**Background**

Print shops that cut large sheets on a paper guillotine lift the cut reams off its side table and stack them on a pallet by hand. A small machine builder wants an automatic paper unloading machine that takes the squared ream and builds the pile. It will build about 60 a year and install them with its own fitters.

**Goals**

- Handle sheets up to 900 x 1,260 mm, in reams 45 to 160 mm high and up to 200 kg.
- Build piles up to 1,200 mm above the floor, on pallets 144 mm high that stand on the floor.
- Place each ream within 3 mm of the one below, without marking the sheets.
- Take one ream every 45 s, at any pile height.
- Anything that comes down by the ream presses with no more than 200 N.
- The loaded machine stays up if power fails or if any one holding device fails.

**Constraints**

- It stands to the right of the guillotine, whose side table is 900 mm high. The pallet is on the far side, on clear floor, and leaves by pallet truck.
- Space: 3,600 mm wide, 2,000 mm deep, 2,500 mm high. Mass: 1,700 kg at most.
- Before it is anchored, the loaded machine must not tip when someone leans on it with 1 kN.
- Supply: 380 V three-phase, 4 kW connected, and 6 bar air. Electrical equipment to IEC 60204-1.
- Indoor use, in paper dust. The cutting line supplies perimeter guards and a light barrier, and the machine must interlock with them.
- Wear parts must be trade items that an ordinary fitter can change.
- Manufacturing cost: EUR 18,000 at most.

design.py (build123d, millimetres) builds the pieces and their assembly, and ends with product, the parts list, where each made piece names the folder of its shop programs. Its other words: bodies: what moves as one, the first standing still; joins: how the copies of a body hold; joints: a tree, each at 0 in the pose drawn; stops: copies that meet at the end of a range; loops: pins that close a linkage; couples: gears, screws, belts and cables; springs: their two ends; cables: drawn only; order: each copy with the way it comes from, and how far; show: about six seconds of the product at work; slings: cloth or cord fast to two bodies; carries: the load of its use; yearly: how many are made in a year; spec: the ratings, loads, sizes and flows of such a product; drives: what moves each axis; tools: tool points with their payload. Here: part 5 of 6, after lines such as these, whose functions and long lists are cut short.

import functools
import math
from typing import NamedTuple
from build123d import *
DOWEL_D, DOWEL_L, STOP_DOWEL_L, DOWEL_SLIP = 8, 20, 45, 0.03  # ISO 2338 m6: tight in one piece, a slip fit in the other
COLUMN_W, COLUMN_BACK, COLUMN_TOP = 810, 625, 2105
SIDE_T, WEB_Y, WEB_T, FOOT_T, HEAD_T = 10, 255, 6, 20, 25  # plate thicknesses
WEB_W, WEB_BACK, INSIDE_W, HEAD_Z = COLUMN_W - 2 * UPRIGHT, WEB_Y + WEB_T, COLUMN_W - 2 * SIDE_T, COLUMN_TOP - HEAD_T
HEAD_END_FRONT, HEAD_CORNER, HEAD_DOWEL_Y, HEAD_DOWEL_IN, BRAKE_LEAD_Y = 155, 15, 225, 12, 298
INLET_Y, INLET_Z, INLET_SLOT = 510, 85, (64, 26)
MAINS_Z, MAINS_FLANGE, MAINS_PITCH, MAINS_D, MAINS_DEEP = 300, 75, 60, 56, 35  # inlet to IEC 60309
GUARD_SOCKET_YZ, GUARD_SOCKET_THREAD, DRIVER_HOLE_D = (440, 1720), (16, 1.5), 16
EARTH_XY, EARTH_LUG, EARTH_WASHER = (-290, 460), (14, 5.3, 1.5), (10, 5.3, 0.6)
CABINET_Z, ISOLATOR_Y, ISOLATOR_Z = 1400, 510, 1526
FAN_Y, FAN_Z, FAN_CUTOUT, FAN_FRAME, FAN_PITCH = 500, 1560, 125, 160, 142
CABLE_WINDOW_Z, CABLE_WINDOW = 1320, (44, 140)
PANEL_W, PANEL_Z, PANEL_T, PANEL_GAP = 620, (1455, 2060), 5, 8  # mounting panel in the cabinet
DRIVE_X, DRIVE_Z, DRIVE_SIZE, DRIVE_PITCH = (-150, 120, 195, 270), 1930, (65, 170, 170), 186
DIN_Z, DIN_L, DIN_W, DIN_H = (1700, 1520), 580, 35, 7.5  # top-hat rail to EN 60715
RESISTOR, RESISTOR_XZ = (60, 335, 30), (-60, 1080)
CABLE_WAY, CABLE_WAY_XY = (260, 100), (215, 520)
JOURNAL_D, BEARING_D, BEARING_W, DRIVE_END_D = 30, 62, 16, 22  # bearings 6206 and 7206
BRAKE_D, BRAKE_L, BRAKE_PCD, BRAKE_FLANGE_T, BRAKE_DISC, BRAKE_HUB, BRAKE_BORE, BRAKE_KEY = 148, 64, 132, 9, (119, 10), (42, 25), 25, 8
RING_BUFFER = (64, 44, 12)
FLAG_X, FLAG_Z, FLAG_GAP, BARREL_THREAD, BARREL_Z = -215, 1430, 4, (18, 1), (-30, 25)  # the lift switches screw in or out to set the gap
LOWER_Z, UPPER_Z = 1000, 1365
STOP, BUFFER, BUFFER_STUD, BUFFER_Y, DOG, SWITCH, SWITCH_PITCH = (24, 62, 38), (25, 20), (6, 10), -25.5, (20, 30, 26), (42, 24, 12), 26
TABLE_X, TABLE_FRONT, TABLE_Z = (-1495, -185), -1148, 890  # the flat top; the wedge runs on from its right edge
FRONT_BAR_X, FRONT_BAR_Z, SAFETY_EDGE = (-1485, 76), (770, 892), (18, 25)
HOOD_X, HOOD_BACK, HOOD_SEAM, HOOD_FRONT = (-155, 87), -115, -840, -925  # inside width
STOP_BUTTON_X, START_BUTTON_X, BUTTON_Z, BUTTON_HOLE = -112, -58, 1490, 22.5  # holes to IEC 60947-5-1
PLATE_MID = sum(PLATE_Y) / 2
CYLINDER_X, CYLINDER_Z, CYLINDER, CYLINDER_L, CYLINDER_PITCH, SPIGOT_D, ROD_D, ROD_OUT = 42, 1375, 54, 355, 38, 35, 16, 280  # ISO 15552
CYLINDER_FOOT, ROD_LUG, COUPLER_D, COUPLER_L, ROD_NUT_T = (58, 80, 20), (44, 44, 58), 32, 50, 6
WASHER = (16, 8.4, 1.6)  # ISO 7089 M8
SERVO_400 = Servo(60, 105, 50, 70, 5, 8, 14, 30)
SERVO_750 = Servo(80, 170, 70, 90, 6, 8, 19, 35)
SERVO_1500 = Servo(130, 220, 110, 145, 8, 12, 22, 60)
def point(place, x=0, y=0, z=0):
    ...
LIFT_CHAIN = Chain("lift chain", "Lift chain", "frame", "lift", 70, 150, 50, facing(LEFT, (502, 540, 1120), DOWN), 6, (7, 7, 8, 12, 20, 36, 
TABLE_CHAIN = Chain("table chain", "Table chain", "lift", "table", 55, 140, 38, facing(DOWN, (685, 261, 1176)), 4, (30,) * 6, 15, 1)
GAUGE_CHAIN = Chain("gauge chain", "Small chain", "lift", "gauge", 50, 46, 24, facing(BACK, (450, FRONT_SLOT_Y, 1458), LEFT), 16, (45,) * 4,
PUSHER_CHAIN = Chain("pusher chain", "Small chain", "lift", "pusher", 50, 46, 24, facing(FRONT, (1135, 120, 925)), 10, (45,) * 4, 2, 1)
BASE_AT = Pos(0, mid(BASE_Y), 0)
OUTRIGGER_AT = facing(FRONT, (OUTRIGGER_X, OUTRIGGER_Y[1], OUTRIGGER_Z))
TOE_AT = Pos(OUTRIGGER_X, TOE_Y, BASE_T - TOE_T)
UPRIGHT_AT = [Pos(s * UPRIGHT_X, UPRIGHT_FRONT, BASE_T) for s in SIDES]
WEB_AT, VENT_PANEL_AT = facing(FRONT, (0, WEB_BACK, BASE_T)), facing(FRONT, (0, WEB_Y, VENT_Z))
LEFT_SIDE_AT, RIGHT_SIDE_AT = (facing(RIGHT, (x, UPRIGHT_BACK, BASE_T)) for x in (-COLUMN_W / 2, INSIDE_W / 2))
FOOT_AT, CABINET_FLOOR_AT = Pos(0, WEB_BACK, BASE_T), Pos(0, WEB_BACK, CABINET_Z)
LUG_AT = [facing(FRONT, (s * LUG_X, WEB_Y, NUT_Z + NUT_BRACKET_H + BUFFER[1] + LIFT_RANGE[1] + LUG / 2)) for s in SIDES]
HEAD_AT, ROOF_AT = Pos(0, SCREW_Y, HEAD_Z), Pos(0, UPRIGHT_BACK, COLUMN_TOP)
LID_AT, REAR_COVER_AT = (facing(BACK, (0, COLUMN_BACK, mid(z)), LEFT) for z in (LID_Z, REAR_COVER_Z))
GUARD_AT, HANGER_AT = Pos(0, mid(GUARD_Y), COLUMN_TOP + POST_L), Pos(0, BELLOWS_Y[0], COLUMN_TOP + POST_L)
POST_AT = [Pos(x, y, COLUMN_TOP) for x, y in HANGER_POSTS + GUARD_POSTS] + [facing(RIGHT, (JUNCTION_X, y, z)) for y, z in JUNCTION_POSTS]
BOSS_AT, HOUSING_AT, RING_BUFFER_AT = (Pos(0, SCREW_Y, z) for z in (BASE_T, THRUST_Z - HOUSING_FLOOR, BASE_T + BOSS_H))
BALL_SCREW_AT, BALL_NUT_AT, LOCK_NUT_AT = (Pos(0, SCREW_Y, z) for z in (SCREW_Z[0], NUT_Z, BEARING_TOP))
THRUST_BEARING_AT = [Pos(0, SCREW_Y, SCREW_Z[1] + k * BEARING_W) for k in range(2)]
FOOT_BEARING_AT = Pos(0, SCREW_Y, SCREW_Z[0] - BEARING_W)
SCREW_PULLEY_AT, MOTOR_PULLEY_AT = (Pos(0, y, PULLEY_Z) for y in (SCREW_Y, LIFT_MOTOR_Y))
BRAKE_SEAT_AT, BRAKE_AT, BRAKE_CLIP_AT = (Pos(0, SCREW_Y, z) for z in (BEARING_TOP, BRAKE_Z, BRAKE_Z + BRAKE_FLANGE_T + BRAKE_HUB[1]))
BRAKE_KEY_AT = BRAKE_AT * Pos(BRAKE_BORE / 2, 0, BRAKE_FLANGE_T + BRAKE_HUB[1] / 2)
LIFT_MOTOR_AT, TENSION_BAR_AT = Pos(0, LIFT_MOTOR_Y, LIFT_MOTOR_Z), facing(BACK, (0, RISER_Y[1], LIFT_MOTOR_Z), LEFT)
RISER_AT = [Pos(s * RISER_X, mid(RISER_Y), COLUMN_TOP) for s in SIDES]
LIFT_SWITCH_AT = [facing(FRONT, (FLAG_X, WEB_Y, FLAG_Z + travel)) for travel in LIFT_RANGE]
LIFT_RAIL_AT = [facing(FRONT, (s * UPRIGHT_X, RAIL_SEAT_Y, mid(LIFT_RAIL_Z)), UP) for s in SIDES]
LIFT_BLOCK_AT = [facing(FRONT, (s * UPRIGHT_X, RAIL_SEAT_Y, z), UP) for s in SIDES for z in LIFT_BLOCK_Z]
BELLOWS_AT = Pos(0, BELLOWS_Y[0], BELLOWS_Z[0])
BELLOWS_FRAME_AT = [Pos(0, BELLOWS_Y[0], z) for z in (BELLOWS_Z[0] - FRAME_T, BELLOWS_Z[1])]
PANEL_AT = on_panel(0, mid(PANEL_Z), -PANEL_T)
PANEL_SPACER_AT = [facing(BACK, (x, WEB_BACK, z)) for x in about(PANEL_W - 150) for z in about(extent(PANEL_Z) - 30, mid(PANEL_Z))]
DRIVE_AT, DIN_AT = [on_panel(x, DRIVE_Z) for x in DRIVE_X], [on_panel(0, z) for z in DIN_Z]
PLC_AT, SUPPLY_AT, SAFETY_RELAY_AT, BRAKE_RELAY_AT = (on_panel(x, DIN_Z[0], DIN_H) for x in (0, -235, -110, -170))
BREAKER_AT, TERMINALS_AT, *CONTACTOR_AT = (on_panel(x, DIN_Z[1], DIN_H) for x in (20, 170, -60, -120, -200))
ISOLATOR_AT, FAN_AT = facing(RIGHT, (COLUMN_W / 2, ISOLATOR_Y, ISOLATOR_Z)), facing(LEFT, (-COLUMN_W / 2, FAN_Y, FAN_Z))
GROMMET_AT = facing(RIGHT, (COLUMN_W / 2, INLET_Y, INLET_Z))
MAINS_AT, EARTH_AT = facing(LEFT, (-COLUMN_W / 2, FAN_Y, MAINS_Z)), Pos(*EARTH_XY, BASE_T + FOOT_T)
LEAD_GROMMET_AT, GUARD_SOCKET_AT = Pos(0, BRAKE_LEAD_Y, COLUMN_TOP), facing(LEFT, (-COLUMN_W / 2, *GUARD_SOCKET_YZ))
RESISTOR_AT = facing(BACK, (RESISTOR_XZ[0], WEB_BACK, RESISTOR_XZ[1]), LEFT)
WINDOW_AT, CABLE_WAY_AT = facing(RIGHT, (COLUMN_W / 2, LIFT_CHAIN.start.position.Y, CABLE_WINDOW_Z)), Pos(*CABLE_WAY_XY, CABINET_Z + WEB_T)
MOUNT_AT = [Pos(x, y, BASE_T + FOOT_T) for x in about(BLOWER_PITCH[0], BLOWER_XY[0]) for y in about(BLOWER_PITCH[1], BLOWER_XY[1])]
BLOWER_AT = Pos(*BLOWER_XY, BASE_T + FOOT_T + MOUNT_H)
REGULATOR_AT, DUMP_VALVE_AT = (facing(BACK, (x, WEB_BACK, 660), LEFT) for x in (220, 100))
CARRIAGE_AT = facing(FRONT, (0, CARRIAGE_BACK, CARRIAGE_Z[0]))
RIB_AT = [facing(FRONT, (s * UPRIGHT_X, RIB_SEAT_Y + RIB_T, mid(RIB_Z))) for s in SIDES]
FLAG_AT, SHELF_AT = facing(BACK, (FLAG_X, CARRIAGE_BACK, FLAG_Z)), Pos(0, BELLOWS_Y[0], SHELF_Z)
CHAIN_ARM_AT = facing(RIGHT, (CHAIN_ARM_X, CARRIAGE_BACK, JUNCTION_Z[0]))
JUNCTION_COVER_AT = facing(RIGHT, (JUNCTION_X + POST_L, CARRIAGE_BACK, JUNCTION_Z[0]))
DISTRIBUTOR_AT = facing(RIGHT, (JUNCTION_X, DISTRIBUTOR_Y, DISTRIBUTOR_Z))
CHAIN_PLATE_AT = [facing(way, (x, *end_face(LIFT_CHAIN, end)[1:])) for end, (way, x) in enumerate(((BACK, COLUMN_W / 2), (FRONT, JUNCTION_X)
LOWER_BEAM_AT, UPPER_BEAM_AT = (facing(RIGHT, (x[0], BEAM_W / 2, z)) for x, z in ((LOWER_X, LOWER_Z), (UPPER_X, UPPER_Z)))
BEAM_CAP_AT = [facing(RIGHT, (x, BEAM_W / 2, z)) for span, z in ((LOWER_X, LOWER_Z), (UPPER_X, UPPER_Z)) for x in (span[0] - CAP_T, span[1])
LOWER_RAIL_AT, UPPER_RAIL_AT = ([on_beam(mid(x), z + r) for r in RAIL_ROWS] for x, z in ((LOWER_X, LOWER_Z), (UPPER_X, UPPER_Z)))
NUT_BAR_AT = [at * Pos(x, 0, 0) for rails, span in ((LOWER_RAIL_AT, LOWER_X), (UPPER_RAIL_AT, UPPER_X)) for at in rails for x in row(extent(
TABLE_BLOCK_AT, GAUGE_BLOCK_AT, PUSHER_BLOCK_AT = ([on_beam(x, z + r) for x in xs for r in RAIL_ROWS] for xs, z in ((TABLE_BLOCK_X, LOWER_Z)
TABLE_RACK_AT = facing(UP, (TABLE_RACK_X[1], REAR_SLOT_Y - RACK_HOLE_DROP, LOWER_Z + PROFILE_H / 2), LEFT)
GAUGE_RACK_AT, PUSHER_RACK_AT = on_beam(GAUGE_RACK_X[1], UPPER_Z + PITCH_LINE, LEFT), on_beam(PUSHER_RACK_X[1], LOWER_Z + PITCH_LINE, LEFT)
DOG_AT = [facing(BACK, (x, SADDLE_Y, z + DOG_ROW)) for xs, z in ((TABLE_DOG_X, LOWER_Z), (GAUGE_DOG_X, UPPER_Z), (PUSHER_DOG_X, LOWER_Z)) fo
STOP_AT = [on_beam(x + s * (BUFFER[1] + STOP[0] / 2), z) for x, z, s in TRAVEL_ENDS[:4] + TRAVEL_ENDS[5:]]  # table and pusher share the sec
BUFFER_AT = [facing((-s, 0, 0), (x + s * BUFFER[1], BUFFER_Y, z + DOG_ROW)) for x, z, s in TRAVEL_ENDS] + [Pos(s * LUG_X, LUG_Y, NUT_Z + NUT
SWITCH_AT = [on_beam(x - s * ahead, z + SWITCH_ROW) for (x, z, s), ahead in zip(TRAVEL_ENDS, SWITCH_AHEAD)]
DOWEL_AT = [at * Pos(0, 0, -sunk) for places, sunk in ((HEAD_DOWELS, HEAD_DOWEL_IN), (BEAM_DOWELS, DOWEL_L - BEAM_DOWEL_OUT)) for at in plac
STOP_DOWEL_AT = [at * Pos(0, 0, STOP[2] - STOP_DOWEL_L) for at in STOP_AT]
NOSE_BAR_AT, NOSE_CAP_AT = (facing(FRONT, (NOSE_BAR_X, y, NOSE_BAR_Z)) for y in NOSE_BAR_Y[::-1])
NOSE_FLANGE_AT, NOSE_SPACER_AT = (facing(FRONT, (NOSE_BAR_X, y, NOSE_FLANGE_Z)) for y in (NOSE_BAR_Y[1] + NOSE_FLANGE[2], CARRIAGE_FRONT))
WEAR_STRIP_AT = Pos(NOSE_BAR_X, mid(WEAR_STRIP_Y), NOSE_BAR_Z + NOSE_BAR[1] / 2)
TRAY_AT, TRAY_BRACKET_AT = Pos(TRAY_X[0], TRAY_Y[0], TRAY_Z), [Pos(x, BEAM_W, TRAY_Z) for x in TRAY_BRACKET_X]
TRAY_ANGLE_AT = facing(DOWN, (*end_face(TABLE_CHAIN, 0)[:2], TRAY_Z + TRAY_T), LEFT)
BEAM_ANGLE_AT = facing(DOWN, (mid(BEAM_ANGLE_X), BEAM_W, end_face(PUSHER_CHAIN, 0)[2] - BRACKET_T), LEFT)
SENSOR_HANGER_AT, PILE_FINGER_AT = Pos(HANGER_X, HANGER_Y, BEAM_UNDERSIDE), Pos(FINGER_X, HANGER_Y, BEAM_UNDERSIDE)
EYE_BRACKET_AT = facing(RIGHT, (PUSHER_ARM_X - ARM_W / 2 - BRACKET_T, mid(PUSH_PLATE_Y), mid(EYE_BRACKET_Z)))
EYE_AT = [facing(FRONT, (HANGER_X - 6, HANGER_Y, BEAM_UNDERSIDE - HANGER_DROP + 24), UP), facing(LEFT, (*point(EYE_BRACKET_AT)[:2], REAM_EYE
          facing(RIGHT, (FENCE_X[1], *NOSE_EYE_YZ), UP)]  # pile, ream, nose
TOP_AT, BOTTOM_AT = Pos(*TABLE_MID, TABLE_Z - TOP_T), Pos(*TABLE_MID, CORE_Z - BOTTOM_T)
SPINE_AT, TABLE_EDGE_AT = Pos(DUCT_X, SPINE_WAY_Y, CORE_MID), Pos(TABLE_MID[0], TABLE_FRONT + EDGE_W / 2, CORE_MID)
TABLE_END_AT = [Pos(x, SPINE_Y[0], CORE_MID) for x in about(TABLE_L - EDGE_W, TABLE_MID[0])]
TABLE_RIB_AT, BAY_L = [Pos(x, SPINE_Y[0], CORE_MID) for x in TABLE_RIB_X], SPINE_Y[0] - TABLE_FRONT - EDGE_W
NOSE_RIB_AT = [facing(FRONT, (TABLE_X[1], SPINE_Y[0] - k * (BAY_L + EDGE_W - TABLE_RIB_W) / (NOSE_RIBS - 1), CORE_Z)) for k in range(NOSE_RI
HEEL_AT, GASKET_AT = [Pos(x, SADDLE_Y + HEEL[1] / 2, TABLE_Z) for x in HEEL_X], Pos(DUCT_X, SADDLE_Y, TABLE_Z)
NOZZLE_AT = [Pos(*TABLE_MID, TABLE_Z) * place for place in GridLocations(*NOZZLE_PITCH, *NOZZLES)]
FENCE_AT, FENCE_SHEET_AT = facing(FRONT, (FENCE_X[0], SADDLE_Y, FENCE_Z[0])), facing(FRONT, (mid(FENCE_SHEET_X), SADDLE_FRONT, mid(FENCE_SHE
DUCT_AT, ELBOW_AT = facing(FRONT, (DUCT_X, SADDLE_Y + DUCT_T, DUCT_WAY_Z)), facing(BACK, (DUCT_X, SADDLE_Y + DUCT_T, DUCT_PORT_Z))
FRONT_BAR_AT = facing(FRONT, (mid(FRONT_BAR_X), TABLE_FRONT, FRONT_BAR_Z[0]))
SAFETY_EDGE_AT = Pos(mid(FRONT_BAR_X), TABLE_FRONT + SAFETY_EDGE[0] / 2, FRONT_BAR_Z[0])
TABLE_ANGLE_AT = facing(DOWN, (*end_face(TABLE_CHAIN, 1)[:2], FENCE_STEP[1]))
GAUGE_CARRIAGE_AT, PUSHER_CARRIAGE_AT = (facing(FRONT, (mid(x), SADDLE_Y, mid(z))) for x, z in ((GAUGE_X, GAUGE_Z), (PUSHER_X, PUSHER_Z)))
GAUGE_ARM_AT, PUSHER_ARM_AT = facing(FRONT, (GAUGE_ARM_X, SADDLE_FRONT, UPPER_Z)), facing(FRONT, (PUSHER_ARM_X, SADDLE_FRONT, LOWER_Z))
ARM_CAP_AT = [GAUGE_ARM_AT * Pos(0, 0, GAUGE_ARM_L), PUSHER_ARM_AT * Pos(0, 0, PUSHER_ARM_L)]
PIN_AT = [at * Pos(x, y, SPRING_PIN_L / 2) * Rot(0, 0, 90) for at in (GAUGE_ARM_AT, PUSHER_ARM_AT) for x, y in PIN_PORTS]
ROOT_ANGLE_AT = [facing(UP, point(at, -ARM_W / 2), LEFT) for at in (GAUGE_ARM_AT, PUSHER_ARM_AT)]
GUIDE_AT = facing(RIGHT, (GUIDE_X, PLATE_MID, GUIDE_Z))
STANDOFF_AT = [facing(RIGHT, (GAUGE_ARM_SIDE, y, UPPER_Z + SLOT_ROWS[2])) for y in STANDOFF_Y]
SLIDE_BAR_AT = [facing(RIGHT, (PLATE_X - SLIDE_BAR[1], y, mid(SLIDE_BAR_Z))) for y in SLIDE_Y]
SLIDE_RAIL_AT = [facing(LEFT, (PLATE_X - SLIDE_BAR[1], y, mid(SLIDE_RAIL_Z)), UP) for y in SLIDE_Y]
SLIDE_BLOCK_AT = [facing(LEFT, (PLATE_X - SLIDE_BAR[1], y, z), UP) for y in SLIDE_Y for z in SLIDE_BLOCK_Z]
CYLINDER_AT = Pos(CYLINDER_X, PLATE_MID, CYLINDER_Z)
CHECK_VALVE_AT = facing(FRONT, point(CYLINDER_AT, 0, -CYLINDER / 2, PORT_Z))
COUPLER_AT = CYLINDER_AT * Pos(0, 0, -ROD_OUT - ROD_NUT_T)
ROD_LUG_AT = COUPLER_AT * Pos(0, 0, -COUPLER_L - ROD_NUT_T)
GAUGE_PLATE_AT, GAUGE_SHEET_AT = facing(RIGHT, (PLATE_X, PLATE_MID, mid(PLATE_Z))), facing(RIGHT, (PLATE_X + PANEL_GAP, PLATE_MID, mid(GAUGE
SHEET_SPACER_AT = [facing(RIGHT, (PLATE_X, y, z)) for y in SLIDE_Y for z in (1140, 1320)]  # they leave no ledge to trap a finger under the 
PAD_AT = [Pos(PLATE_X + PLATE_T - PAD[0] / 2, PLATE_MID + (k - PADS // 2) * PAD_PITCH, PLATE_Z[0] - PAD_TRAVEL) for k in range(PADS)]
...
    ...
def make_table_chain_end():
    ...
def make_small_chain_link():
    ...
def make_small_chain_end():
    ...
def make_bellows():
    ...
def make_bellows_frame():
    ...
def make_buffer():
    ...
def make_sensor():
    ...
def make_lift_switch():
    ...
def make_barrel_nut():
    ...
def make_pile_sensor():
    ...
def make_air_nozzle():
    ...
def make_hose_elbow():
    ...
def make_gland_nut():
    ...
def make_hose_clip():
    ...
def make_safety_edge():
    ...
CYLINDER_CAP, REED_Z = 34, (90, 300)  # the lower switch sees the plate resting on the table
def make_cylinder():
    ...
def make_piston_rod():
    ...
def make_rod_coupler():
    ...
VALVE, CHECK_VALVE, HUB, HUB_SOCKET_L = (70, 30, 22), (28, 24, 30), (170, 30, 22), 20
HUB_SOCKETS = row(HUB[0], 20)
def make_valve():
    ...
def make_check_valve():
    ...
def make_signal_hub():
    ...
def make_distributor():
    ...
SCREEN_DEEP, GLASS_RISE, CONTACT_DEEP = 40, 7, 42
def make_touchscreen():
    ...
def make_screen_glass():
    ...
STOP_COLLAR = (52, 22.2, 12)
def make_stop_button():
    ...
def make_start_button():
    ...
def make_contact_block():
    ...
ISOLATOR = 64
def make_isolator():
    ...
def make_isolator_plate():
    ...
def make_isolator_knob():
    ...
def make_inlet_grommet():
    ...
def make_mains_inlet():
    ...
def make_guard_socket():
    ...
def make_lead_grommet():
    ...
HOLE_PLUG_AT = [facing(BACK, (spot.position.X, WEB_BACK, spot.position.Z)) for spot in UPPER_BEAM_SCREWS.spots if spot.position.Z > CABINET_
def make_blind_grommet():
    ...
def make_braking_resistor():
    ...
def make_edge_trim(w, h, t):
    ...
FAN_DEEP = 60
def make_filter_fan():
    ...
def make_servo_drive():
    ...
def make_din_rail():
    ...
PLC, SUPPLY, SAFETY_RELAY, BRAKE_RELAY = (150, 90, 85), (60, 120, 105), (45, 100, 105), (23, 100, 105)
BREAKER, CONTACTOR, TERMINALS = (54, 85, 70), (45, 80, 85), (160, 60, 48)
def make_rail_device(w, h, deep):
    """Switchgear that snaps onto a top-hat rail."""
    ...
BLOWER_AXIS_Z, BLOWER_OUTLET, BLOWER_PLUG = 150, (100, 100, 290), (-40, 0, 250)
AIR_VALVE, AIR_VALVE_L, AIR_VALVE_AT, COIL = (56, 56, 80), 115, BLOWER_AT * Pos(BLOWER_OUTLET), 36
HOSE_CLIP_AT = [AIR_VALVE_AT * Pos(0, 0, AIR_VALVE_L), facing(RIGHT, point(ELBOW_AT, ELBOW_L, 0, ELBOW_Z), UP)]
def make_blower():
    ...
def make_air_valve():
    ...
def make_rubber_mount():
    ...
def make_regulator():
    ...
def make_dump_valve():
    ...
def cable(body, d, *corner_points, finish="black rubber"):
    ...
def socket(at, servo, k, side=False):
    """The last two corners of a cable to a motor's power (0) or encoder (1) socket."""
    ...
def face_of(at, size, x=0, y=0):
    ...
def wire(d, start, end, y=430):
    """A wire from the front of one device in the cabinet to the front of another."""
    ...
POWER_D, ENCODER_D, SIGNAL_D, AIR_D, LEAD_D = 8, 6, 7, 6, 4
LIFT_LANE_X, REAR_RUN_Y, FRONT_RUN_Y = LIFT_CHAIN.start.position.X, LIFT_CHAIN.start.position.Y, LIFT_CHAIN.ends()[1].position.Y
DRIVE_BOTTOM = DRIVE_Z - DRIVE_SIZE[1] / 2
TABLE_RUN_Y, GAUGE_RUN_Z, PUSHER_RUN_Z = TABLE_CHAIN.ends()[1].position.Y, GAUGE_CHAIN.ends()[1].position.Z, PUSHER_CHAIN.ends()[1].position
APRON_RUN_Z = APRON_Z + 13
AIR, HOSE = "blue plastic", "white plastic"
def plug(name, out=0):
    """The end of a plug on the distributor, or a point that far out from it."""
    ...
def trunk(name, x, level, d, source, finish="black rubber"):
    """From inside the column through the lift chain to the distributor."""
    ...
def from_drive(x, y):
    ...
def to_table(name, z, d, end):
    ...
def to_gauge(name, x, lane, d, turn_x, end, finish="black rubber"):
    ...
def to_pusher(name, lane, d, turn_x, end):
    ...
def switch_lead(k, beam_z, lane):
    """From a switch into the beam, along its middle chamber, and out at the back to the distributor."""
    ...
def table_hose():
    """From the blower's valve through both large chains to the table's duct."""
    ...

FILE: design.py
def cables():
    gauge_plugs, pusher_plugs = ([socket(MOTOR_AT[k], SERVO_400, n)[1] for n in range(2)] for k in (1, 2))
    hub, valve, screen_back, contacts = point(HEAD_HUB_AT, 0, -HUB[1] / 2 - HUB_SOCKET_L, 11), point(VALVE_AT, 0, -VALVE[1] / 2, 11), SCREEN_AT.position.Y + SCREEN_DEEP, HOOD_FRONT + CONTACT_DEEP
    x, eye, blower = hub[0], point(EYE_AT[1], SWITCH[0] / 2, 0, 6), point(BLOWER_AT, *BLOWER_PLUG)
    isolator_x, pile_eye, edge_z = INSIDE_W / 2 - ISOLATOR, EYE_AT[0].position, FRONT_BAR_Z[0] - 12
    hub_y, check, nose_eye = [hub[1] + y for y in HUB_SOCKETS], point(CHECK_VALVE_AT, 0, CHECK_VALVE[1] / 2, 20), point(EYE_AT[2], SWITCH[0] / 2, 0, 6)
    brake, air_coil, dump_coil = point(BRAKE_AT, 0, BRAKE_D / 2, 40), point(AIR_VALVE_AT, (AIR_VALVE[0] + COIL) / 2, 0, (AIR_VALVE[2] + COIL) / 2), point(DUMP_VALVE_AT, 0, 20 + COIL, 28)

    def from_hub(k, level, *end):
        return cable("gauge", LEAD_D, (x, hub_y[k], hub[2]), (x, hub_y[k], level), *end)

    def safety(x, y, out=0):
        return point(SAFETY_RELAY_AT, x, y, SAFETY_RELAY[2] + out)

    return [
        # supply and cabinet
        cable("frame", LEAD_D, point(MAINS_AT, 0, 15, -MAINS_DEEP), point(MAINS_AT, 0, 15, -MAINS_DEEP - 25), point(EARTH_AT, -55, 0, 2), point(EARTH_AT, -EARTH_LUG[0] / 2, 0, 2), finish="green plastic"),
        cable("frame", 12, point(MAINS_AT, z=-MAINS_DEEP), point(MAINS_AT, z=-100), (-305, 590, 600), (325, 590, 900), (325, INLET_Y, 1100),
              (325, INLET_Y, 1420), (355, INLET_Y, 1470), (355, INLET_Y, ISOLATOR_Z - ISOLATOR / 2)),
        cable("frame", POWER_D, (isolator_x, 490, 1505), (295, 490, 1505), (295, 400, 1505), (20, 400, 1505), face_of(BREAKER_AT, BREAKER, y=-15)),
        wire(6, face_of(BREAKER_AT, BREAKER, y=15), face_of(CONTACTOR_AT[0], CONTACTOR, y=15), 400), wire(6, face_of(CONTACTOR_AT[0], CONTACTOR, y=-15), face_of(CONTACTOR_AT[1], CONTACTOR, y=-15), 400),
        *[wire(6, face_of(CONTACTOR_AT[1], CONTACTOR, 15 - 10 * k, 15), face_of(at, DRIVE_SIZE, y=60 - 10 * k), 480 + 8 * k) for k, at in enumerate(DRIVE_AT)],
        *[wire(LEAD_D, face_of(PLC_AT, PLC, 30 - 30 * k, 20), face_of(at, DRIVE_SIZE, y=-70)) for k, at in enumerate(DRIVE_AT)],
        wire(6, face_of(BREAKER_AT, BREAKER), face_of(CONTACTOR_AT[2], CONTACTOR), 415), wire(LEAD_D, face_of(BREAKER_AT, BREAKER, -15, 15), face_of(SUPPLY_AT, SUPPLY, y=-30)),
        wire(LEAD_D, face_of(SUPPLY_AT, SUPPLY, y=20), face_of(PLC_AT, PLC, 60, 20)), wire(LEAD_D, face_of(SUPPLY_AT, SUPPLY), face_of(SAFETY_RELAY_AT, SAFETY_RELAY), 410),
        *[wire(LEAD_D, face_of(SAFETY_RELAY_AT, SAFETY_RELAY, y=-20 - 10 * k), face_of(CONTACTOR_AT[k], CONTACTOR, y=22), 410) for k in range(2)],
        wire(LEAD_D, face_of(PLC_AT, PLC, 60, -20), face_of(CONTACTOR_AT[2], CONTACTOR, y=20), 440), wire(SIGNAL_D, face_of(PLC_AT, PLC, -50, -20), face_of(TERMINALS_AT, TERMINALS, 40), 400),
        wire(LEAD_D, face_of(SAFETY_RELAY_AT, SAFETY_RELAY, y=-10), face_of(TERMINALS_AT, TERMINALS, 60), 405),
        *[wire(LEAD_D, safety(15 - 10 * k, 30), face_of(at, DRIVE_SIZE, y=-55), 464 + 4 * k) for k, at in enumerate(DRIVE_AT)],  # safe torque off
        wire(LEAD_D, safety(-15, 15), face_of(PLC_AT, PLC, 45, 5)), wire(LEAD_D, safety(15, 15), face_of(BRAKE_RELAY_AT, BRAKE_RELAY, y=15)),
        wire(LEAD_D, face_of(BRAKE_RELAY_AT, BRAKE_RELAY, 6, 22), face_of(DRIVE_AT[0], DRIVE_SIZE, 20, -55)),
        cable("frame", LEAD_D, face_of(BRAKE_RELAY_AT, BRAKE_RELAY, y=30), point(BRAKE_RELAY_AT, 0, 30, 125), point(BRAKE_RELAY_AT, 0, 85, 125),
              (0, BRAKE_LEAD_Y, 1785), (0, BRAKE_LEAD_Y, brake[2]), brake),
        cable("frame", 6, point(GUARD_SOCKET_AT, z=-SIDE_T), (safety(0, 0)[0], *GUARD_SOCKET_YZ), safety(0, GUARD_SOCKET_YZ[1] - DIN_Z[0])),
        cable("frame", LEAD_D, safety(-15, -30), safety(-15, -30, 62), (145, 490, 1450), (145, 490, 1150), (*dump_coil[:2], 780), dump_coil),
        cable("frame", LEAD_D, face_of(PLC_AT, PLC, -35, -20), point(PLC_AT, -35, -20, 150), (105, 512, 1450), (105, 512, 700), (*air_coil[:2], 480), air_coil),
        cable("frame", LEAD_D, face_of(SUPPLY_AT, SUPPLY, 15, -15), (-250, FAN_Y, 1685), (-290, FAN_Y, FAN_Z + 58), (FAN_DEEP - COLUMN_W / 2, FAN_Y, FAN_Z + 58)),
        cable("frame", POWER_D, face_of(CONTACTOR_AT[2], CONTACTOR, y=-18), (-200, 485, 1502), (100, 485, 1450), (100, 485, 1100), (*blower[:2], 600), blower),
        *[cable("frame", d, (DRIVE_X[0] + DRIVE_SIZE[0] / 2, 425, end[2]), (-82, 425, end[2]), (-82, *corner[1:]), corner, end)
          for d, (corner, end) in ((POWER_D, socket(LIFT_MOTOR_AT, SERVO_1500, 0)), (ENCODER_D, socket(LIFT_MOTOR_AT, SERVO_1500, 1)))],
        cable("frame", LEAD_D, point(LIFT_SWITCH_AT[1], z=BARREL_Z[0]), point(LIFT_SWITCH_AT[1], z=-85), (FLAG_X, 340, 1800), (-40, 340, 1800), (-40, 340, DIN_Z[0] + PLC[1] / 2)),
        cable("frame", LEAD_D, point(LIFT_SWITCH_AT[0], z=BARREL_Z[0]), point(LIFT_SWITCH_AT[0], z=-245), (115, 500, 1200), (115, 500, 1440), (60, 340, 1620), (60, 340, DIN_Z[0] - PLC[1] / 2)),
        cable("frame", AIR_D, GROMMET_AT.position, (355, INLET_Y, INLET_Z), (355, INLET_Y, 400), point(REGULATOR_AT, -90, 0, 28), point(REGULATOR_AT, -25, 0, 28), finish=AIR),
        cable("frame", AIR_D, point(REGULATOR_AT, 25, 0, 28), point(DUMP_VALVE_AT, -25, 0, 28), finish=AIR),
        wire(LEAD_D, face_of(SUPPLY_AT, SUPPLY, -15, -40), face_of(TERMINALS_AT, TERMINALS, 25, 8), 455),
        cable("frame", 6, face_of(RESISTOR_AT, RESISTOR, y=130), (-60, 380, 1210), (130, 482, 1300), (130, 482, 1470), (DRIVE_X[0], 420, 1740), (DRIVE_X[0], 420, DRIVE_BOTTOM)),
        cable("frame", LEAD_D, point(EARTH_AT, 0, EARTH_LUG[0] / 2, 2), point(EARTH_AT, 0, 150, 2), (EARTH_XY[0], 610, 1000), (95, 560, 1340), (95, 560, DIN_Z[1]),
              face_of(TERMINALS_AT, TERMINALS, 75), finish="green plastic"),
        # lift chain
        table_hose(),
        trunk("trunk air", 480, 1309, AIR_D, [point(DUMP_VALVE_AT, 25, 0, 28), point(DUMP_VALVE_AT, 70, 0, 28), (150, 520, 1100)], AIR),
        trunk("trunk signal", 490, 1319, 10, [face_of(TERMINALS_AT, TERMINALS, 10), (160, REAR_RUN_Y, DIN_Z[1])]),
        *[trunk(f"trunk {k + 1} encoder", 501 + 10 * k, 1329 + 8 * k, ENCODER_D, from_drive(at - 12, REAR_RUN_Y - 10)) for k, at in enumerate(DRIVE_X[1:])],
        *[trunk(f"trunk {k + 1} power", 534 + 11 * k, 1354 + 11 * k, POWER_D, from_drive(at + 12, REAR_RUN_Y + 12)) for k, at in enumerate(DRIVE_X[1:])],
        # beams
        *[switch_lead(k, LOWER_Z, n) for n, k in enumerate((0, 1, 4, 5))], *[switch_lead(k, UPPER_Z, k) for k in (2, 3)],
        cable("lift", LEAD_D, pile_eye, (pile_eye.X, 25, pile_eye.Z), (pile_eye.X, 25, 860), (1690, 60, 890), (1690, 106, 1085), (480, 106, 1085), (480, 106, 1170), plug("pile eye", 50), plug("pile eye")),
        # table
        to_table("table power", 1178, POWER_D, socket(MOTOR_AT[0], SERVO_750, 0, side=True)), to_table("table encoder", 1165, ENCODER_D, socket(MOTOR_AT[0], SERVO_750, 1, side=True)),
        to_table("nose eye", 1138, LEAD_D, [(-225, -33, 1138), (-225, -33, 1093), (nose_eye[0], -33, 1093), (*nose_eye[:2], 1060), nose_eye]),
        to_table("safety edge", 1150, LEAD_D, [(-230, -33, 1160), (-280, -52, 1160), (-1522, -52, 1160), (-1522, -52, 845), (-1470, -150, 845), (-1470, -1090, 845), (-1470, -1090, edge_z), (-1470, TABLE_FRONT + SAFETY_EDGE[0], edge_z)]),
        # gauge head
        *[to_gauge(f"gauge {line}", start, lane, d, turn, [(turn, -150, GAUGE_RUN_Z), (*end[:2], GAUGE_RUN_Z), end])
          for line, start, lane, d, turn, end in (("power", 560, -12, POWER_D, -12, gauge_plugs[0]), ("encoder", 551, -3.5, ENCODER_D, -2, gauge_plugs[1]))],
        to_gauge("gauge signal", 542, 4, SIGNAL_D, 8, [(8, -300, GAUGE_RUN_Z), (-50, -400, GAUGE_RUN_Z), (-50, -595, GAUGE_RUN_Z), (x, hub_y[7], GAUGE_RUN_Z), (x, hub_y[7], hub[2])]),
        to_gauge("gauge air", 533, 12, AIR_D, 17, [(17, -380, GAUGE_RUN_Z), (x, valve[1] + 25, GAUGE_RUN_Z), (x, valve[1] + 25, valve[2])], AIR),
        cable("gauge", AIR_D, (x, valve[1] - 25, valve[2]), (x, valve[1] - 25, 1515), (check[0] - 9, check[1], 1515), (check[0] - 9, *check[1:]), finish=AIR),  # lifting line
        cable("gauge", AIR_D, valve, (*valve[:2], 1545), (x, check[1] - 5, 1545), (check[0] + 9, check[1] - 5, 1545), (check[0] + 9, check[1] - 5, check[2]), finish=AIR),  # pilot line
        from_hub(0, 1650, (x, screen_back, 1650)),
        *[from_hub(k, 1530, (at, -800, BUTTON_Z + 20), (at, -840, BUTTON_Z), (at, contacts, BUTTON_Z)) for k, at in ((1, START_BUTTON_X), (2, STOP_BUTTON_X))],
        from_hub(3, CYLINDER_Z + REED_Z[1], point(CYLINDER_AT, 0, -90, REED_Z[1]), point(CYLINDER_AT, 0, -CYLINDER / 2 - 2, REED_Z[1])),
        from_hub(4, 1525, (CYLINDER_X, PLATE_MID - 90, 1525), point(CYLINDER_AT, 0, -90, REED_Z[0]), point(CYLINDER_AT, 0, -CYLINDER / 2 - 2, REED_Z[0])),
        *[from_hub(k, 1525, (x - out, hub_y[k], 1525), point(VALVE_AT, coil, 0, out + 11), point(VALVE_AT, coil, 0, VALVE[2])) for k, coil, out in ((5, 55, 50), (6, -55, 40))],
        # pusher
        *[to_pusher(f"pusher {line}", lane, d, turn, [(turn, -115 + lane, APRON_RUN_Z), (*end[:2], APRON_RUN_Z + 35), end])
          for line, lane, d, turn, end in (("power", 3, POWER_D, 1442, pusher_plugs[0]), ("encoder", -5, ENCODER_D, 1433, pusher_plugs[1]))],
        to_pusher("ream eye", 11, LEAD_D, 1453, [(1453, -200, APRON_RUN_Z), (eye[0], -280, eye[2]), eye]),
    ]


# ---------------------------------------------------------------- bill of materials
STEEL, SHEET_STEEL, STAINLESS, ALUMINIUM, PROFILE, ACETAL = "mild steel S235", "steel DC01", "stainless steel 304", "aluminium 6061-T6", "aluminium 6063-T6", "acetal (POM)"
STRONG_STEEL = "structural steel S355"
WHITE, ORANGE, GREY, BLACK, ZINC, ANODISED = "#dcdcdc paint", "#ff8c0a paint", "dark grey paint", "black paint", "zinc steel", "anodised aluminium"
STANDARDS = {"Cap": "ISO4762", "Button": "ISO7380", "Flat": "ISO10642", "Levelling": "ISO4017"}


def folder(name):
    return name.lower().replace(" ", "_")


def made(material, finish, *names):
    return {name: {"folder": folder(name), "material": material, "finish": finish} for name in names}


def part(name, material, finish, grams, **words):
    threads = THREADS.get(f"make_{folder(name)}")
    return name, {"material": material, "finish": finish, "grams": grams, **({"threads": threads} if threads else {}), **words}


def unit(sold_as, *parts):
    return {name: {"bought": sold_as, **words} for name, words in parts}


if __name__ == "__main__":
    assembly = Compound(children=[
        BASE_AT * make_base_plate(),  # Base plate-1
        OUTRIGGER_AT * make_outrigger(),  # Outrigger-1
        TOE_AT * make_outrigger_foot(),  # Outrigger foot-1
        *[at * make_upright() for at in UPRIGHT_AT],  # Upright
        WEB_AT * make_column_web(),  # Column web-1
        LEFT_SIDE_AT * make_left_side_plate(),  # Left side plate-1
        RIGHT_SIDE_AT * make_right_side_plate(),  # Right side plate-1
        FOOT_AT * make_column_foot(),  # Column foot-1
        CABINET_FLOOR_AT * make_cabinet_floor(),  # Cabinet floor-1
        *[at * make_stop_lug() for at in LUG_AT],  # Stop lug
        VENT_PANEL_AT * make_perforated_panel(),  # Perforated panel-1
        HEAD_AT * make_head_plate(),  # Head plate-1
        BOSS_AT * make_screw_boss(),  # Screw boss-1
        HOUSING_AT * make_bearing_housing(),  # Bearing housing-1
        BRAKE_SEAT_AT * make_brake_seat(),  # Brake seat-1
        *[at * make_motor_riser() for at in RISER_AT],  # Motor riser
        LIFT_MOTOR_AT * make_motor_plate(),  # Motor plate-1
        TENSION_BAR_AT * make_tension_bar(),  # Tension bar-1
        *[at * make_post() for at in POST_AT],  # Post
        GUARD_AT * make_belt_guard(),  # Belt guard-1
        ROOF_AT * make_cabinet_roof(),  # Cabinet roof-1
        LID_AT * make_cabinet_lid(),  # Cabinet lid-1
        REAR_COVER_AT * make_rear_cover(),  # Rear cover-1
        PANEL_AT * make_mounting_panel(),  # Mounting panel-1
        HANGER_AT * make_bellows_hanger(),  # Bellows hanger-1
        CARRIAGE_AT * make_lift_carriage(),  # Lift carriage-1
        *[at * make_carriage_rib() for at in RIB_AT],  # Carriage rib
        BALL_NUT_AT * make_nut_bracket(),  # Nut bracket-1
        FLAG_AT * make_switch_flag(),  # Switch flag-1
        SHELF_AT * make_bellows_shelf(),  # Bellows shelf-1
        CHAIN_ARM_AT * make_chain_arm(),  # Chain arm-1
        *[at * make_chain_plate() for at in CHAIN_PLATE_AT],  # Chain plate
        JUNCTION_COVER_AT * make_junction_cover(),  # Junction cover-1
        LOWER_BEAM_AT * make_lower_beam(),  # Lower beam-1
        UPPER_BEAM_AT * make_upper_beam(),  # Upper beam-1
        *[at * make_nut_bar() for at in NUT_BAR_AT],  # Nut bar
        *[at * make_beam_cap() for at in BEAM_CAP_AT],  # Beam cap
        *[at * make_stop_block() for at in STOP_AT],  # Stop block
        *[at * make_dog() for at in DOG_AT],  # Dog
        NOSE_BAR_AT * make_nose_bar(),  # Nose bar-1
        NOSE_CAP_AT * make_nose_bar_cap(),  # Nose bar cap-1
        NOSE_FLANGE_AT * make_nose_bar_flange(),  # Nose bar flange-1
        NOSE_SPACER_AT * make_nose_bar_spacer(),  # Nose bar spacer-1
        WEAR_STRIP_AT * make_wear_strip(),  # Wear strip-1
        TRAY_AT * make_chain_tray(),  # Chain tray-1
        *[at * make_tray_bracket() for at in TRAY_BRACKET_AT],  # Tray bracket
        TRAY_ANGLE_AT * make_tray_angle(),  # Tray angle-1
        BEAM_ANGLE_AT * make_beam_angle(),  # Beam angle-1
        SENSOR_HANGER_AT * make_sensor_hanger(),  # Sensor hanger-1
        PILE_FINGER_AT * make_pile_finger(),  # Pile finger-1

        TOP_AT * make_table_top(),  # Table top-1
        BOTTOM_AT * make_table_bottom(),  # Table bottom-1
        SPINE_AT * make_table_spine(),  # Table spine-1
        TABLE_EDGE_AT * make_table_edge_bar(),  # Table edge bar-1
        *[at * make_table_end_bar() for at in TABLE_END_AT],  # Table end bar
        *[at * make_table_rib() for at in TABLE_RIB_AT],  # Table rib
        *[at * make_nose_rib() for at in NOSE_RIB_AT],  # Nose rib
        *[at * make_fence_heel() for at in HEEL_AT],  # Fence heel
        FENCE_AT * make_fence_plate(),  # Fence plate-1
        FENCE_SHEET_AT * make_fence_sheet(),  # Fence sheet-1
        DUCT_AT * make_air_duct(),  # Air duct-1
        GASKET_AT * make_duct_gasket(),  # Duct gasket-1
        DRIVE_SHELF_AT * make_drive_shelf(),  # Drive shelf-1
        *[at * make_nip_guard() for at in NIP_GUARD_AT],  # Nip guard
        FRONT_BAR_AT * make_front_bar(),  # Front bar-1
        TABLE_ANGLE_AT * make_table_angle(),  # Table angle-1
        GAUGE_CARRIAGE_AT * make_gauge_carriage(),  # Gauge carriage-1
        GAUGE_ARM_AT * make_gauge_arm(),  # Gauge arm-1
        *[at * make_root_angle() for at in ROOT_ANGLE_AT],  # Root angle
        *[at * make_arm_cap() for at in ARM_CAP_AT],  # Arm cap
        GUIDE_AT * make_guide_plate(),  # Guide plate-1
        *[at * make_standoff() for at in STANDOFF_AT],  # Standoff
        CYLINDER_AT * make_cylinder_foot(),  # Cylinder foot-1
        ROD_LUG_AT * make_rod_lug(),  # Rod lug-1
        *[at * make_slide_bar() for at in SLIDE_BAR_AT],  # Slide bar
        GAUGE_PLATE_AT * make_gauge_plate(),  # Gauge plate-1
        GAUGE_SHEET_AT * make_gauge_sheet(),  # Gauge sheet-1
        *[at * make_gauge_pad() for at in PAD_AT],  # Gauge pad
        *[at * make_pad_spring() for at in SPRING_AT],  # Pad spring
        EDGE_STRIP_AT * make_edge_strip(),  # Edge strip-1
        *[at * make_bulkhead() for at in BULKHEAD_AT],  # Bulkhead
        HOOD_AT * make_hood(),  # Hood-1
        HOOD_SIDE_AT * make_hood_side(),  # Hood side-1
        SCREEN_BOX_AT * make_screen_box(),  # Screen box-1
        SCREEN_FRAME_AT * make_screen_frame(),  # Screen frame-1
        GAUGE_ANGLE_AT * make_gauge_angle(),  # Gauge angle-1
        PUSHER_CARRIAGE_AT * make_pusher_carriage(),  # Pusher carriage-1
        PUSHER_ARM_AT * make_pusher_arm(),  # Pusher arm-1
        *[at * make_pusher_plate() for at in PUSH_PLATE_AT],  # Pusher plate
        *[at * make_pusher_spacer() for at in PUSH_SPACER_AT],  # Pusher spacer
        EYE_BRACKET_AT * make_eye_bracket(),  # Eye bracket-1
        APRON_AT * make_pusher_apron(),  # Pusher apron-1
        TOW_ARM_AT * make_tow_arm(),  # Tow arm-1
        *[at * make_lift_rail() for at in LIFT_RAIL_AT],  # Lift rail
        *[at * make_lift_block() for at in LIFT_BLOCK_AT],  # Lift block
        *[at * make_lower_rail() for at in LOWER_RAIL_AT],  # Lower rail
        *[at * make_upper_rail() for at in UPPER_RAIL_AT],  # Upper rail
        *[at * make_slide_rail() for at in SLIDE_RAIL_AT],  # Slide rail
        *[at * make_guide_block() for at in TABLE_BLOCK_AT + GAUGE_BLOCK_AT + PUSHER_BLOCK_AT + SLIDE_BLOCK_AT],  # Guide block
        BALL_SCREW_AT * make_ball_screw(),  # Ball screw-1
        BALL_NUT_AT * make_ball_nut(),  # Ball nut-1
        FOOT_BEARING_AT * make_bearing_ring(JOURNAL_D, 0),  # Foot bearing inner-1
        FOOT_BEARING_AT * make_bearing_ring(BEARING_D, 0.05),  # Foot bearing outer-1
        *[at * make_bearing_ring(JOURNAL_D, 0) for at in THRUST_BEARING_AT],  # Thrust bearing inner
        *[at * make_bearing_ring(BEARING_D, 0.05) for at in THRUST_BEARING_AT],  # Thrust bearing outer
        LOCK_NUT_AT * make_shaft_nut(),  # Shaft nut-1
        FOOT_BEARING_AT * Pos(0, 0, -CIRCLIP[2]) * make_circlip(*CIRCLIP),  # Circlip-1
        BRAKE_AT * make_screw_brake(),  # Screw brake-1
        BRAKE_AT * make_brake_disc(),  # Brake disc-1
        BRAKE_KEY_AT * make_key(BRAKE_KEY),  # Key 8x20-1
        BRAKE_CLIP_AT * make_circlip(*BRAKE_CLIP),  # Brake circlip-1
        SCREW_PULLEY_AT * make_screw_pulley(),  # Screw pulley-1
        MOTOR_PULLEY_AT * make_motor_pulley(),  # Motor pulley-1
        SCREW_PULLEY_AT * make_lift_belt(),  # Lift belt-1
        LIFT_MOTOR_AT * make_lift_motor(),  # Lift motor-1
        LIFT_MOTOR_AT * make_lift_rotor(),  # Lift rotor-1
        MOTOR_AT[0] * make_table_motor(),  # Table motor-1
        MOTOR_AT[0] * make_table_rotor(),  # Table rotor-1
        *[at * make_arm_motor() for at in MOTOR_AT[1:]],  # Arm motor
        *[at * make_arm_rotor() for at in MOTOR_AT[1:]],  # Arm rotor
        REDUCER_HOUSING_AT[0] * make_table_reducer(),  # Table reducer-1
        MOTOR_AT[0] * make_table_reducer_input(),  # Table reducer input-1
        OUTPUT_AT[0] * make_table_reducer_output(),  # Table reducer output-1
        *[at * make_arm_reducer() for at in REDUCER_HOUSING_AT[1:]],  # Arm reducer
        *[at * make_arm_reducer_input() for at in MOTOR_AT[1:]],  # Arm reducer input
        *[at * make_arm_reducer_output() for at in OUTPUT_AT[1:]],  # Arm reducer output
        TABLE_RACK_AT * make_table_rack(),  # Table rack-1
        PINION_AT[0] * make_table_pinion(),  # Table pinion-1
        GAUGE_RACK_AT * make_gauge_rack(),  # Gauge rack-1
        PUSHER_RACK_AT * make_pusher_rack(),  # Pusher rack-1
        *[at * make_arm_pinion() for at in PINION_AT[1:]],  # Arm pinion
        *[at * make_key(6) for at in PULLEY_KEY_AT + KEY_AT[:1]],  # Key 6x20
        *[at * make_key(5) for at in KEY_AT[1:]],  # Key 5x20
        *[at * make_lift_chain_end() for at in LIFT_CHAIN.ends()],  # Lift chain end
        *[at * make_lift_chain_link() for at in LIFT_CHAIN.places()[1:-1]],  # Lift chain link
        *[at * make_table_chain_end() for at in TABLE_CHAIN.ends()],  # Table chain end
        *[at * make_table_chain_link() for at in TABLE_CHAIN.places()[1:-1]],  # Table chain link
        *[at * make_small_chain_end() for at in GAUGE_CHAIN.ends() + PUSHER_CHAIN.ends()],  # Small chain end
        *[at * make_small_chain_link() for at in GAUGE_CHAIN.places()[1:-1] + PUSHER_CHAIN.places()[1:-1]],  # Small chain link
        BELLOWS_AT * make_bellows(),  # Bellows-1
        *[at * make_bellows_frame() for at in BELLOWS_FRAME_AT],  # Bellows frame
        *[at * make_buffer() for at in BUFFER_AT],  # Buffer
        RING_BUFFER_AT * make_ring(*RING_BUFFER),  # Ring buffer-1
        *[at * make_sensor() for at in SWITCH_AT],  # Proximity switch
        *[at * make_sensor() for at in EYE_AT[1:]],  # Photo sensor
        *[at * make_lift_switch() for at in LIFT_SWITCH_AT],  # Lift switch
        *[at * make_barrel_nut() for at in LIFT_SWITCH_AT],  # Barrel nut
        *[at * make_air_nozzle() for at in NOZZLE_AT],  # Air nozzle
        ELBOW_AT * make_hose_elbow(),  # Hose elbow-1
        SAFETY_EDGE_AT * make_safety_edge(),  # Safety edge-1
        CYLINDER_AT * make_cylinder(),  # Cylinder-1
        CYLINDER_AT * make_piston_rod(),  # Piston rod-1
        VALVE_AT * make_valve(),  # Valve-1
        CHECK_VALVE_AT * make_check_valve(),  # Check valve-1
        DUMP_VALVE_AT * make_dump_valve(),  # Dump valve-1
        AIR_VALVE_AT * make_air_valve(),  # Air valve-1
        HEAD_HUB_AT * make_signal_hub(),  # Signal hub-1
        DISTRIBUTOR_AT * make_distributor(),  # Distributor-1
        SCREEN_AT * make_touchscreen(),  # Touchscreen-1
        SCREEN_AT * make_screen_glass(),  # Screen glass-1
        BUTTON_AT[0] * make_stop_button(),  # Stop button-1
        BUTTON_AT[0] * make_ring(*STOP_COLLAR),  # Stop collar-1
        BUTTON_AT[1] * make_start_button(),  # Start button-1
        *[at * make_contact_block() for at in BUTTON_AT],  # Contact block
        ISOLATOR_AT * make_isolator(),  # Isolator-1
        ISOLATOR_AT * make_isolator_plate(),  # Isolator plate-1
        ISOLATOR_AT * make_isolator_knob(),  # Isolator knob-1
        FAN_AT * make_filter_fan(),  # Filter fan-1
        *[at * make_servo_drive() for at in DRIVE_AT],  # Servo drive
        *[at * make_din_rail() for at in DIN_AT],  # DIN rail
        PLC_AT * make_rail_device(*PLC),  # PLC-1
        SUPPLY_AT * make_rail_device(*SUPPLY),  # Power supply-1
        SAFETY_RELAY_AT * make_rail_device(*SAFETY_RELAY),  # Safety relay-1
        BRAKE_RELAY_AT * make_rail_device(*BRAKE_RELAY),  # Brake relay-1
        GUARD_SOCKET_AT * make_guard_socket(),  # Guard socket-1
        BREAKER_AT * make_rail_device(*BREAKER),  # Breaker-1
        *[at * make_rail_device(*CONTACTOR) for at in CONTACTOR_AT],  # Contactor
        TERMINALS_AT * make_rail_device(*TERMINALS),  # Terminals-1
        BLOWER_AT * make_blower(),  # Blower-1
        GROMMET_AT * make_inlet_grommet(),  # Inlet grommet-1
        MAINS_AT * make_mains_inlet(),  # Mains inlet-1
        EARTH_AT * Pos(0, 0, EARTH_LUG[2]) * make_ring(*EARTH_WASHER),  # Toothed washer-1
        LEAD_GROMMET_AT * make_lead_grommet(),  # Lead grommet-1
        *[at * make_blind_grommet() for at in HOLE_PLUG_AT],  # Blind grommet
        EARTH_AT * make_ring(*EARTH_LUG),  # Earth lug-1
        *[at * make_spring_pin_pin() for at in PIN_AT],  # Spring pin
        *[at * make_dowel(DOWEL_L) for at in DOWEL_AT],  # Dowel
        *[at * make_dowel(STOP_DOWEL_L) for at in STOP_DOWEL_AT],  # Stop dowel
        *[at * make_shoulder_screw() for at in SHOULDER_AT],  # Shoulder screw
        COUPLER_AT * make_rod_coupler(),  # Rod coupler-1
        ELBOW_AT * make_gland_nut(),  # Gland nut-1
        *[at * make_hose_clip() for at in HOSE_CLIP_AT],  # Hose clip
        RESISTOR_AT * make_braking_resistor(),  # Braking resistor-1
        WINDOW_AT * make_edge_trim(*CABLE_WINDOW, SIDE_T),  # Window grommet-1
        CABLE_WAY_AT * make_edge_trim(*CABLE_WAY, WEB_T),  # Floor grommet-1
        EYE_AT[0] * make_pile_sensor(),  # Pile sensor-1
        *[at * make_rubber_mount() for at in MOUNT_AT],  # Rubber mount
        REGULATOR_AT * make_regulator(),  # Regulator-1
        *[at * make_ring(14, 6.4, PANEL_GAP) for at in PANEL_SPACER_AT + SHEET_SPACER_AT],  # Panel spacer
        *[at * make_nut(16, 24, 14.8) for at in BASE_LEVELLERS.spots + TOE_LEVELLERS.spots],  # Lock nut M16
        *[at * Pos(0, 0, -WASHER[2]) * make_ring(*WASHER) for at in MOTOR_PLATE_SCREWS.seats],  # Washer M8
        *[at * make_nut(12, 18, ROD_NUT_T) for at in (COUPLER_AT, ROD_LUG_AT)],  # Rod nut
        *[at * make_screw("Set", 5, SET_SCREW_L) for at in SET_SCREW_AT],  # Set screw
        *[at * make_slot_nut(5) for at in nuts_of("Slot nut M5")],  # Slot nut M5
        *[at * make_slot_nut(6) for at in nuts_of("Slot nut M6")],  # Slot nut M6
        *[at * make_slot_nut(8) for at in nuts_of("Slot nut M8")],  # Slot nut M8
        *screws("Button", 4, 6),  # Button screw M4x6
        *screws("Button", 4, 10),  # Button screw M4x10
        *screws("Button", 5, 6),  # Button screw M5x6
        *screws("Button", 5, 8),  # Button screw M5x8
        *screws("Button", 5, 10),  # Button screw M5x10
        *screws("Button", 5, 12),  # Button screw M5x12
        *screws("Button", 5, 20),  # Button screw M5x20
        *screws("Button", 6, 20),  # Button screw M6x20
        *screws("Button", 8, 16),  # Button screw M8x16
        *screws("Cap", 4, 16),  # Cap screw M4x16
        *screws("Cap", 4, 20),  # Cap screw M4x20
        *screws("Cap", 4, 30),  # Cap screw M4x30
        *screws("Cap", 5, 12),  # Cap screw M5x12
        *screws("Cap", 5, 16),  # Cap screw M5x16
        *screws("Cap", 6, 12),  # Cap screw M6x12
        *screws("Cap", 6, 16),  # Cap screw M6x16
        *screws("Cap", 6, 20),  # Cap screw M6x20
        *screws("Cap", 6, 25),  # Cap screw M6x25
        *screws("Cap", 6, 30),  # Cap screw M6x30
        *screws("Cap", 6, 35),  # Cap screw M6x35
        *screws("Cap", 6, 40),  # Cap screw M6x40
        *screws("Cap", 6, 45),  # Cap screw M6x45
        *screws("Cap", 6, 75),  # Cap screw M6x75
        *screws("Cap", 8, 20),  # Cap screw M8x20
        *screws("Cap", 8, 25),  # Cap screw M8x25
        *screws("Cap", 8, 30),  # Cap screw M8x30
        *screws("Cap", 8, 35),  # Cap screw M8x35
        *screws("Cap", 8, 90),  # Cap screw M8x90
        *screws("Cap", 8, 110),  # Cap screw M8x110
        *screws("Cap", 10, 25),  # Cap screw M10x25
        *screws("Cap", 10, 35),  # Cap screw M10x35
        *screws("Cap", 10, 60),  # Cap screw M10x60
        *screws("Cap", 10, 90),  # Cap screw M10x90
        *screws("Cap", 12, 30),  # Cap screw M12x30
        *screws("Cap", 12, 40),  # Cap screw M12x40
        *screws("Cap", 12, 100),  # Cap screw M12x100
        *screws("Cap", 16, 40),  # Cap screw M16x40
        *screws("Flat", 4, 8),  # Flat screw M4x8
        *screws("Flat", 4, 12),  # Flat screw M4x12
        *screws("Flat", 6, 25),  # Flat screw M6x25
        *screws("Flat", 6, 60),  # Flat screw M6x60
        *screws("Flat", 8, 20),  # Flat screw M8x20
        *screws("Levelling", 16, 80),  # Levelling screw M16x80
    ])

product = {
    "name": "Automatic paper pile unloader",
    "yearly": 60,
    "pieces": {
        **made(STEEL, WHITE, "Base plate", "Upright", "Column web", "Left side plate", "Right side plate", "Column foot", "Cabinet floor", "Head plate", "Lift carriage",
               "Carriage rib", "Chain arm", "Chain plate", "Gauge angle"),
        **made(STEEL, ORANGE, "Outrigger", "Outrigger foot", "Nose bar", "Nose bar cap", "Nose bar flange"),
        **made(STEEL, ZINC, "Stop lug", "Post", "Mounting panel", "Nut bracket", "Switch flag", "Nut bar", "Dog", "Table angle",
               "Motor riser", "Motor plate", "Tension bar", "Root angle", "Eye bracket"),
        **made(SHEET_STEEL, WHITE, "Perforated panel", "Belt guard", "Cabinet roof", "Cabinet lid", "Rear cover", "Junction cover", "Chain tray", "Hood", "Hood side",
               "Screen box"),
        **made("steel C45", ZINC, "Screw boss", "Bearing housing", "Brake seat"),
        **made(STEEL, BLACK, "Bellows hanger"),
        **made(SHEET_STEEL, BLACK, "Bellows shelf"),
        **made(PROFILE, ANODISED, "Lower beam", "Upper beam", "Gauge arm", "Pusher arm"),
        **made(ALUMINIUM, ANODISED, "Beam cap", "Stop block", "Fence sheet", "Air duct", "Drive shelf", "Gauge carriage", "Arm cap", "Guide plate", "Standoff",
               "Cylinder foot", "Rod lug", "Slide bar", "Gauge plate", "Bulkhead", "Screen frame", "Pusher carriage", "Pusher plate"),
        **made(STEEL, GREY, "Nose bar spacer", "Tray bracket", "Tray angle", "Beam angle", "Pusher apron", "Tow arm"),
        **made(ACETAL, "black plastic", "Wear strip", "Edge strip", "Pusher spacer"),
        **made(STRONG_STEEL, WHITE, "Sensor hanger"),
        **made(STRONG_STEEL, ZINC, "Pile finger"),
        **made(STAINLESS, "polished stainless steel", "Table top", "Fence plate"),
        **made(STAINLESS, "stainless steel", "Table bottom", "Table spine", "Table edge bar", "Table end bar", "Table rib", "Nose rib", "Fence heel", "Gauge sheet"),
        **made(SHEET_STEEL, ZINC, "Nip guard"),
        **made(SHEET_STEEL, "#d2c400 paint", "Front bar"),
        **made(ACETAL, "white plastic", "Gauge pad"),
        **made("spring steel", ZINC, "Pad spring"),
        **made("rubber EPDM", "black rubber", "Duct gasket"),
        **unit("profile rail and carriage 45, standard, 2030 long, 77.6 kN",
               part("Lift rail", "bearing steel", "grey steel", 21100), part("Lift block", "bearing steel", "ground steel", 2790)),
        **unit("profile rail and carriage 25, standard, cut to length, 26.5 kN",
               part("Lower rail", "bearing steel", "ground steel", 9630), part("Upper rail", "bearing steel", "ground steel", 5780),
               part("Slide rail", "bearing steel", "ground steel", 1350), part("Guide block", "bearing steel", "ground steel", 510)),
        **unit("ball screw and nut 40 x 10, with safety nut, thread 1995 long, 52.9 kN",
               part("Ball screw", "bearing steel", "bright steel", 18600), part("Ball nut", "bearing steel", "grey steel", 2000)),
        **unit("spring-applied brake 32 N m, 24 V, bore 25, 148 x 63.9, flange",
               part("Screw brake", STEEL, ZINC, 4928), part("Brake disc", "steel", "blackened steel", 415)),
        **unit("parallel key DIN 6885 B 8x7x20", part("Key 8x20", "steel C45", "bright steel", 9)),
        **unit("external circlip DIN 471 25 x 1.2", part("Brake circlip", "spring steel", "blackened steel", 1.9, flexible=True)),
        **unit("deep groove ball bearing 6206-2RS",
               part("Foot bearing inner", "bearing steel", "ground steel", 95), part("Foot bearing outer", "bearing steel", "ground steel", 105)),
        **unit("angular contact ball bearing 7206 B, sealed",
               part("Thrust bearing inner", "bearing steel", "ground steel", 95), part("Thrust bearing outer", "bearing steel", "ground steel", 105)),
        **unit("self-locking shaft nut M30 x 1.5", part("Shaft nut", "steel", "blackened steel", 80)),
        **unit("external circlip DIN 471 30 x 1.5", part("Circlip", "spring steel", "blackened steel", 4, flexible=True)),
        **unit("timing pulley HTD 5M, 84 teeth, 25 mm belt, bore 22, keyway", part("Screw pulley", "aluminium", "aluminium", 1100)),
        **unit("timing pulley HTD 5M, 28 teeth, 25 mm belt, bore 22, keyway", part("Motor pulley", "steel", "blackened steel", 300)),
        **unit("timing belt HTD 700-5M-25", part("Lift belt", "rubber CR", "black rubber", 65)),
        **unit("AC servo motor 1.5 kW, 7.16 N m, 2000 rpm, 130 flange, 24 V holding brake 12 N m, absolute encoder",
               part("Lift motor", "aluminium", "black paint", 8600), part("Lift rotor", "steel", "bright steel", 320)),
        **unit("AC servo motor 750 W, 2.39 N m, 3000 rpm, 80 flange, 24 V brake 3.2 N m, 17 bit encoder",
               part("Table motor", "aluminium", "black paint", 3200), part("Table rotor", "steel", "bright steel", 190)),
        **unit("AC servo motor 400 W, 1.27 N m, 3000 rpm, 60 flange, 17 bit encoder",
               part("Arm motor", "aluminium", "black paint", 1250), part("Arm rotor", "steel", "bright steel", 95)),
        **unit("right-angle planetary reducer 80, 10:1, 38 N m",
               part("Table reducer", "aluminium", "aluminium", 3600), part("Table reducer input", "steel", "bright steel", 400),
               part("Table reducer output", "steel", "bright steel", 390)),
        **unit("planetary reducer 60, 10:1, 15 N m, bearing nose with taper rollers, 16 shaft, 2800 N radial",
               part("Arm reducer", "aluminium", "aluminium", 890), part("Arm reducer input", "steel", "bright steel", 150),
               part("Arm reducer output", "steel", "bright steel", 110)),
        **unit("rack and pinion set, module 2, 25 teeth, hardened",
               part("Table rack", "steel C45", "blackened steel", 4200), part("Table pinion", "steel C45", "blackened steel", 310)),
        **unit("rack and pinion set, module 2, 20 teeth, hardened",
               part("Gauge rack", "steel C45", "ground steel", 3900), part("Pusher rack", "steel C45", "ground steel", 2870),
               part("Arm pinion", "steel C45", "blackened steel", 210)),
        **unit("parallel key DIN 6885 B 6x6x20", part("Key 6x20", "steel C45", "bright steel", 6)),
        **unit("parallel key DIN 6885 B 5x5x20", part("Key 5x20", "steel C45", "bright steel", 4)),
        **unit("end bracket for energy chain 43 x 126", part("Lift chain end", "PA6-GF30", "black plastic", 150)),
        **unit("energy chain link 43 x 126, pitch 70", part("Lift chain link", "PA6-GF30", "black plastic", 140)),
        **unit("end bracket for energy chain 31 x 116", part("Table chain end", "PA6-GF30", "black plastic", 95)),
        **unit("energy chain link 31 x 116, pitch 55", part("Table chain link", "PA6-GF30", "black plastic", 85)),
        **unit("end bracket for energy chain 20 x 34, 46 wide", part("Small chain end", "PA6-GF30", "black plastic", 32)),
        **unit("energy chain link 20 x 34, 46 wide, pitch 50", part("Small chain link", "PA6-GF30", "black plastic", 28)),
        **unit("pleated way cover of coated fabric, 790 wide, 200 to 1500 long, with end frames",
               part("Bellows", "fabric", "#262626 fabric", 1800), part("Bellows frame", "steel", "black paint", 1340)),
        **unit("polyurethane buffer 25 x 20 with M6 stud, 8 J", part("Buffer", "TPU", "light grey plastic", 16)),
        **unit("bonded polyurethane ring buffer 64 x 44 x 12", part("Ring buffer", "TPU", "grey plastic", 25)),
        **unit("inductive proximity switch 24 V PNP, 4 mm, rear lead", part("Proximity switch", "PBT-GF30", "light grey plastic", 30)),
        **unit("inductive proximity switch M18 x 1, 24 V PNP, 8 mm", part("Lift switch", "brass", "nickel", 60)),
        **unit("thin nut M18 x 1", part("Barrel nut", "brass", "nickel", 8)),
        **unit("photoelectric sensor 24 V PNP, background suppression", part("Photo sensor", "PBT-GF30", "black plastic", 30)),
        **unit("air table ball nozzle 8 mm, press-in", part("Air nozzle", "stainless steel 303", "stainless steel", 3)),
        **unit("hose elbow M32 x 1.5 for 25 mm hose", part("Hose elbow", "aluminium", "aluminium", 130)),
        **unit("self-adhesive safety edge 18 x 25, 8k2", part("Safety edge", "rubber EPDM", "black rubber", 480)),
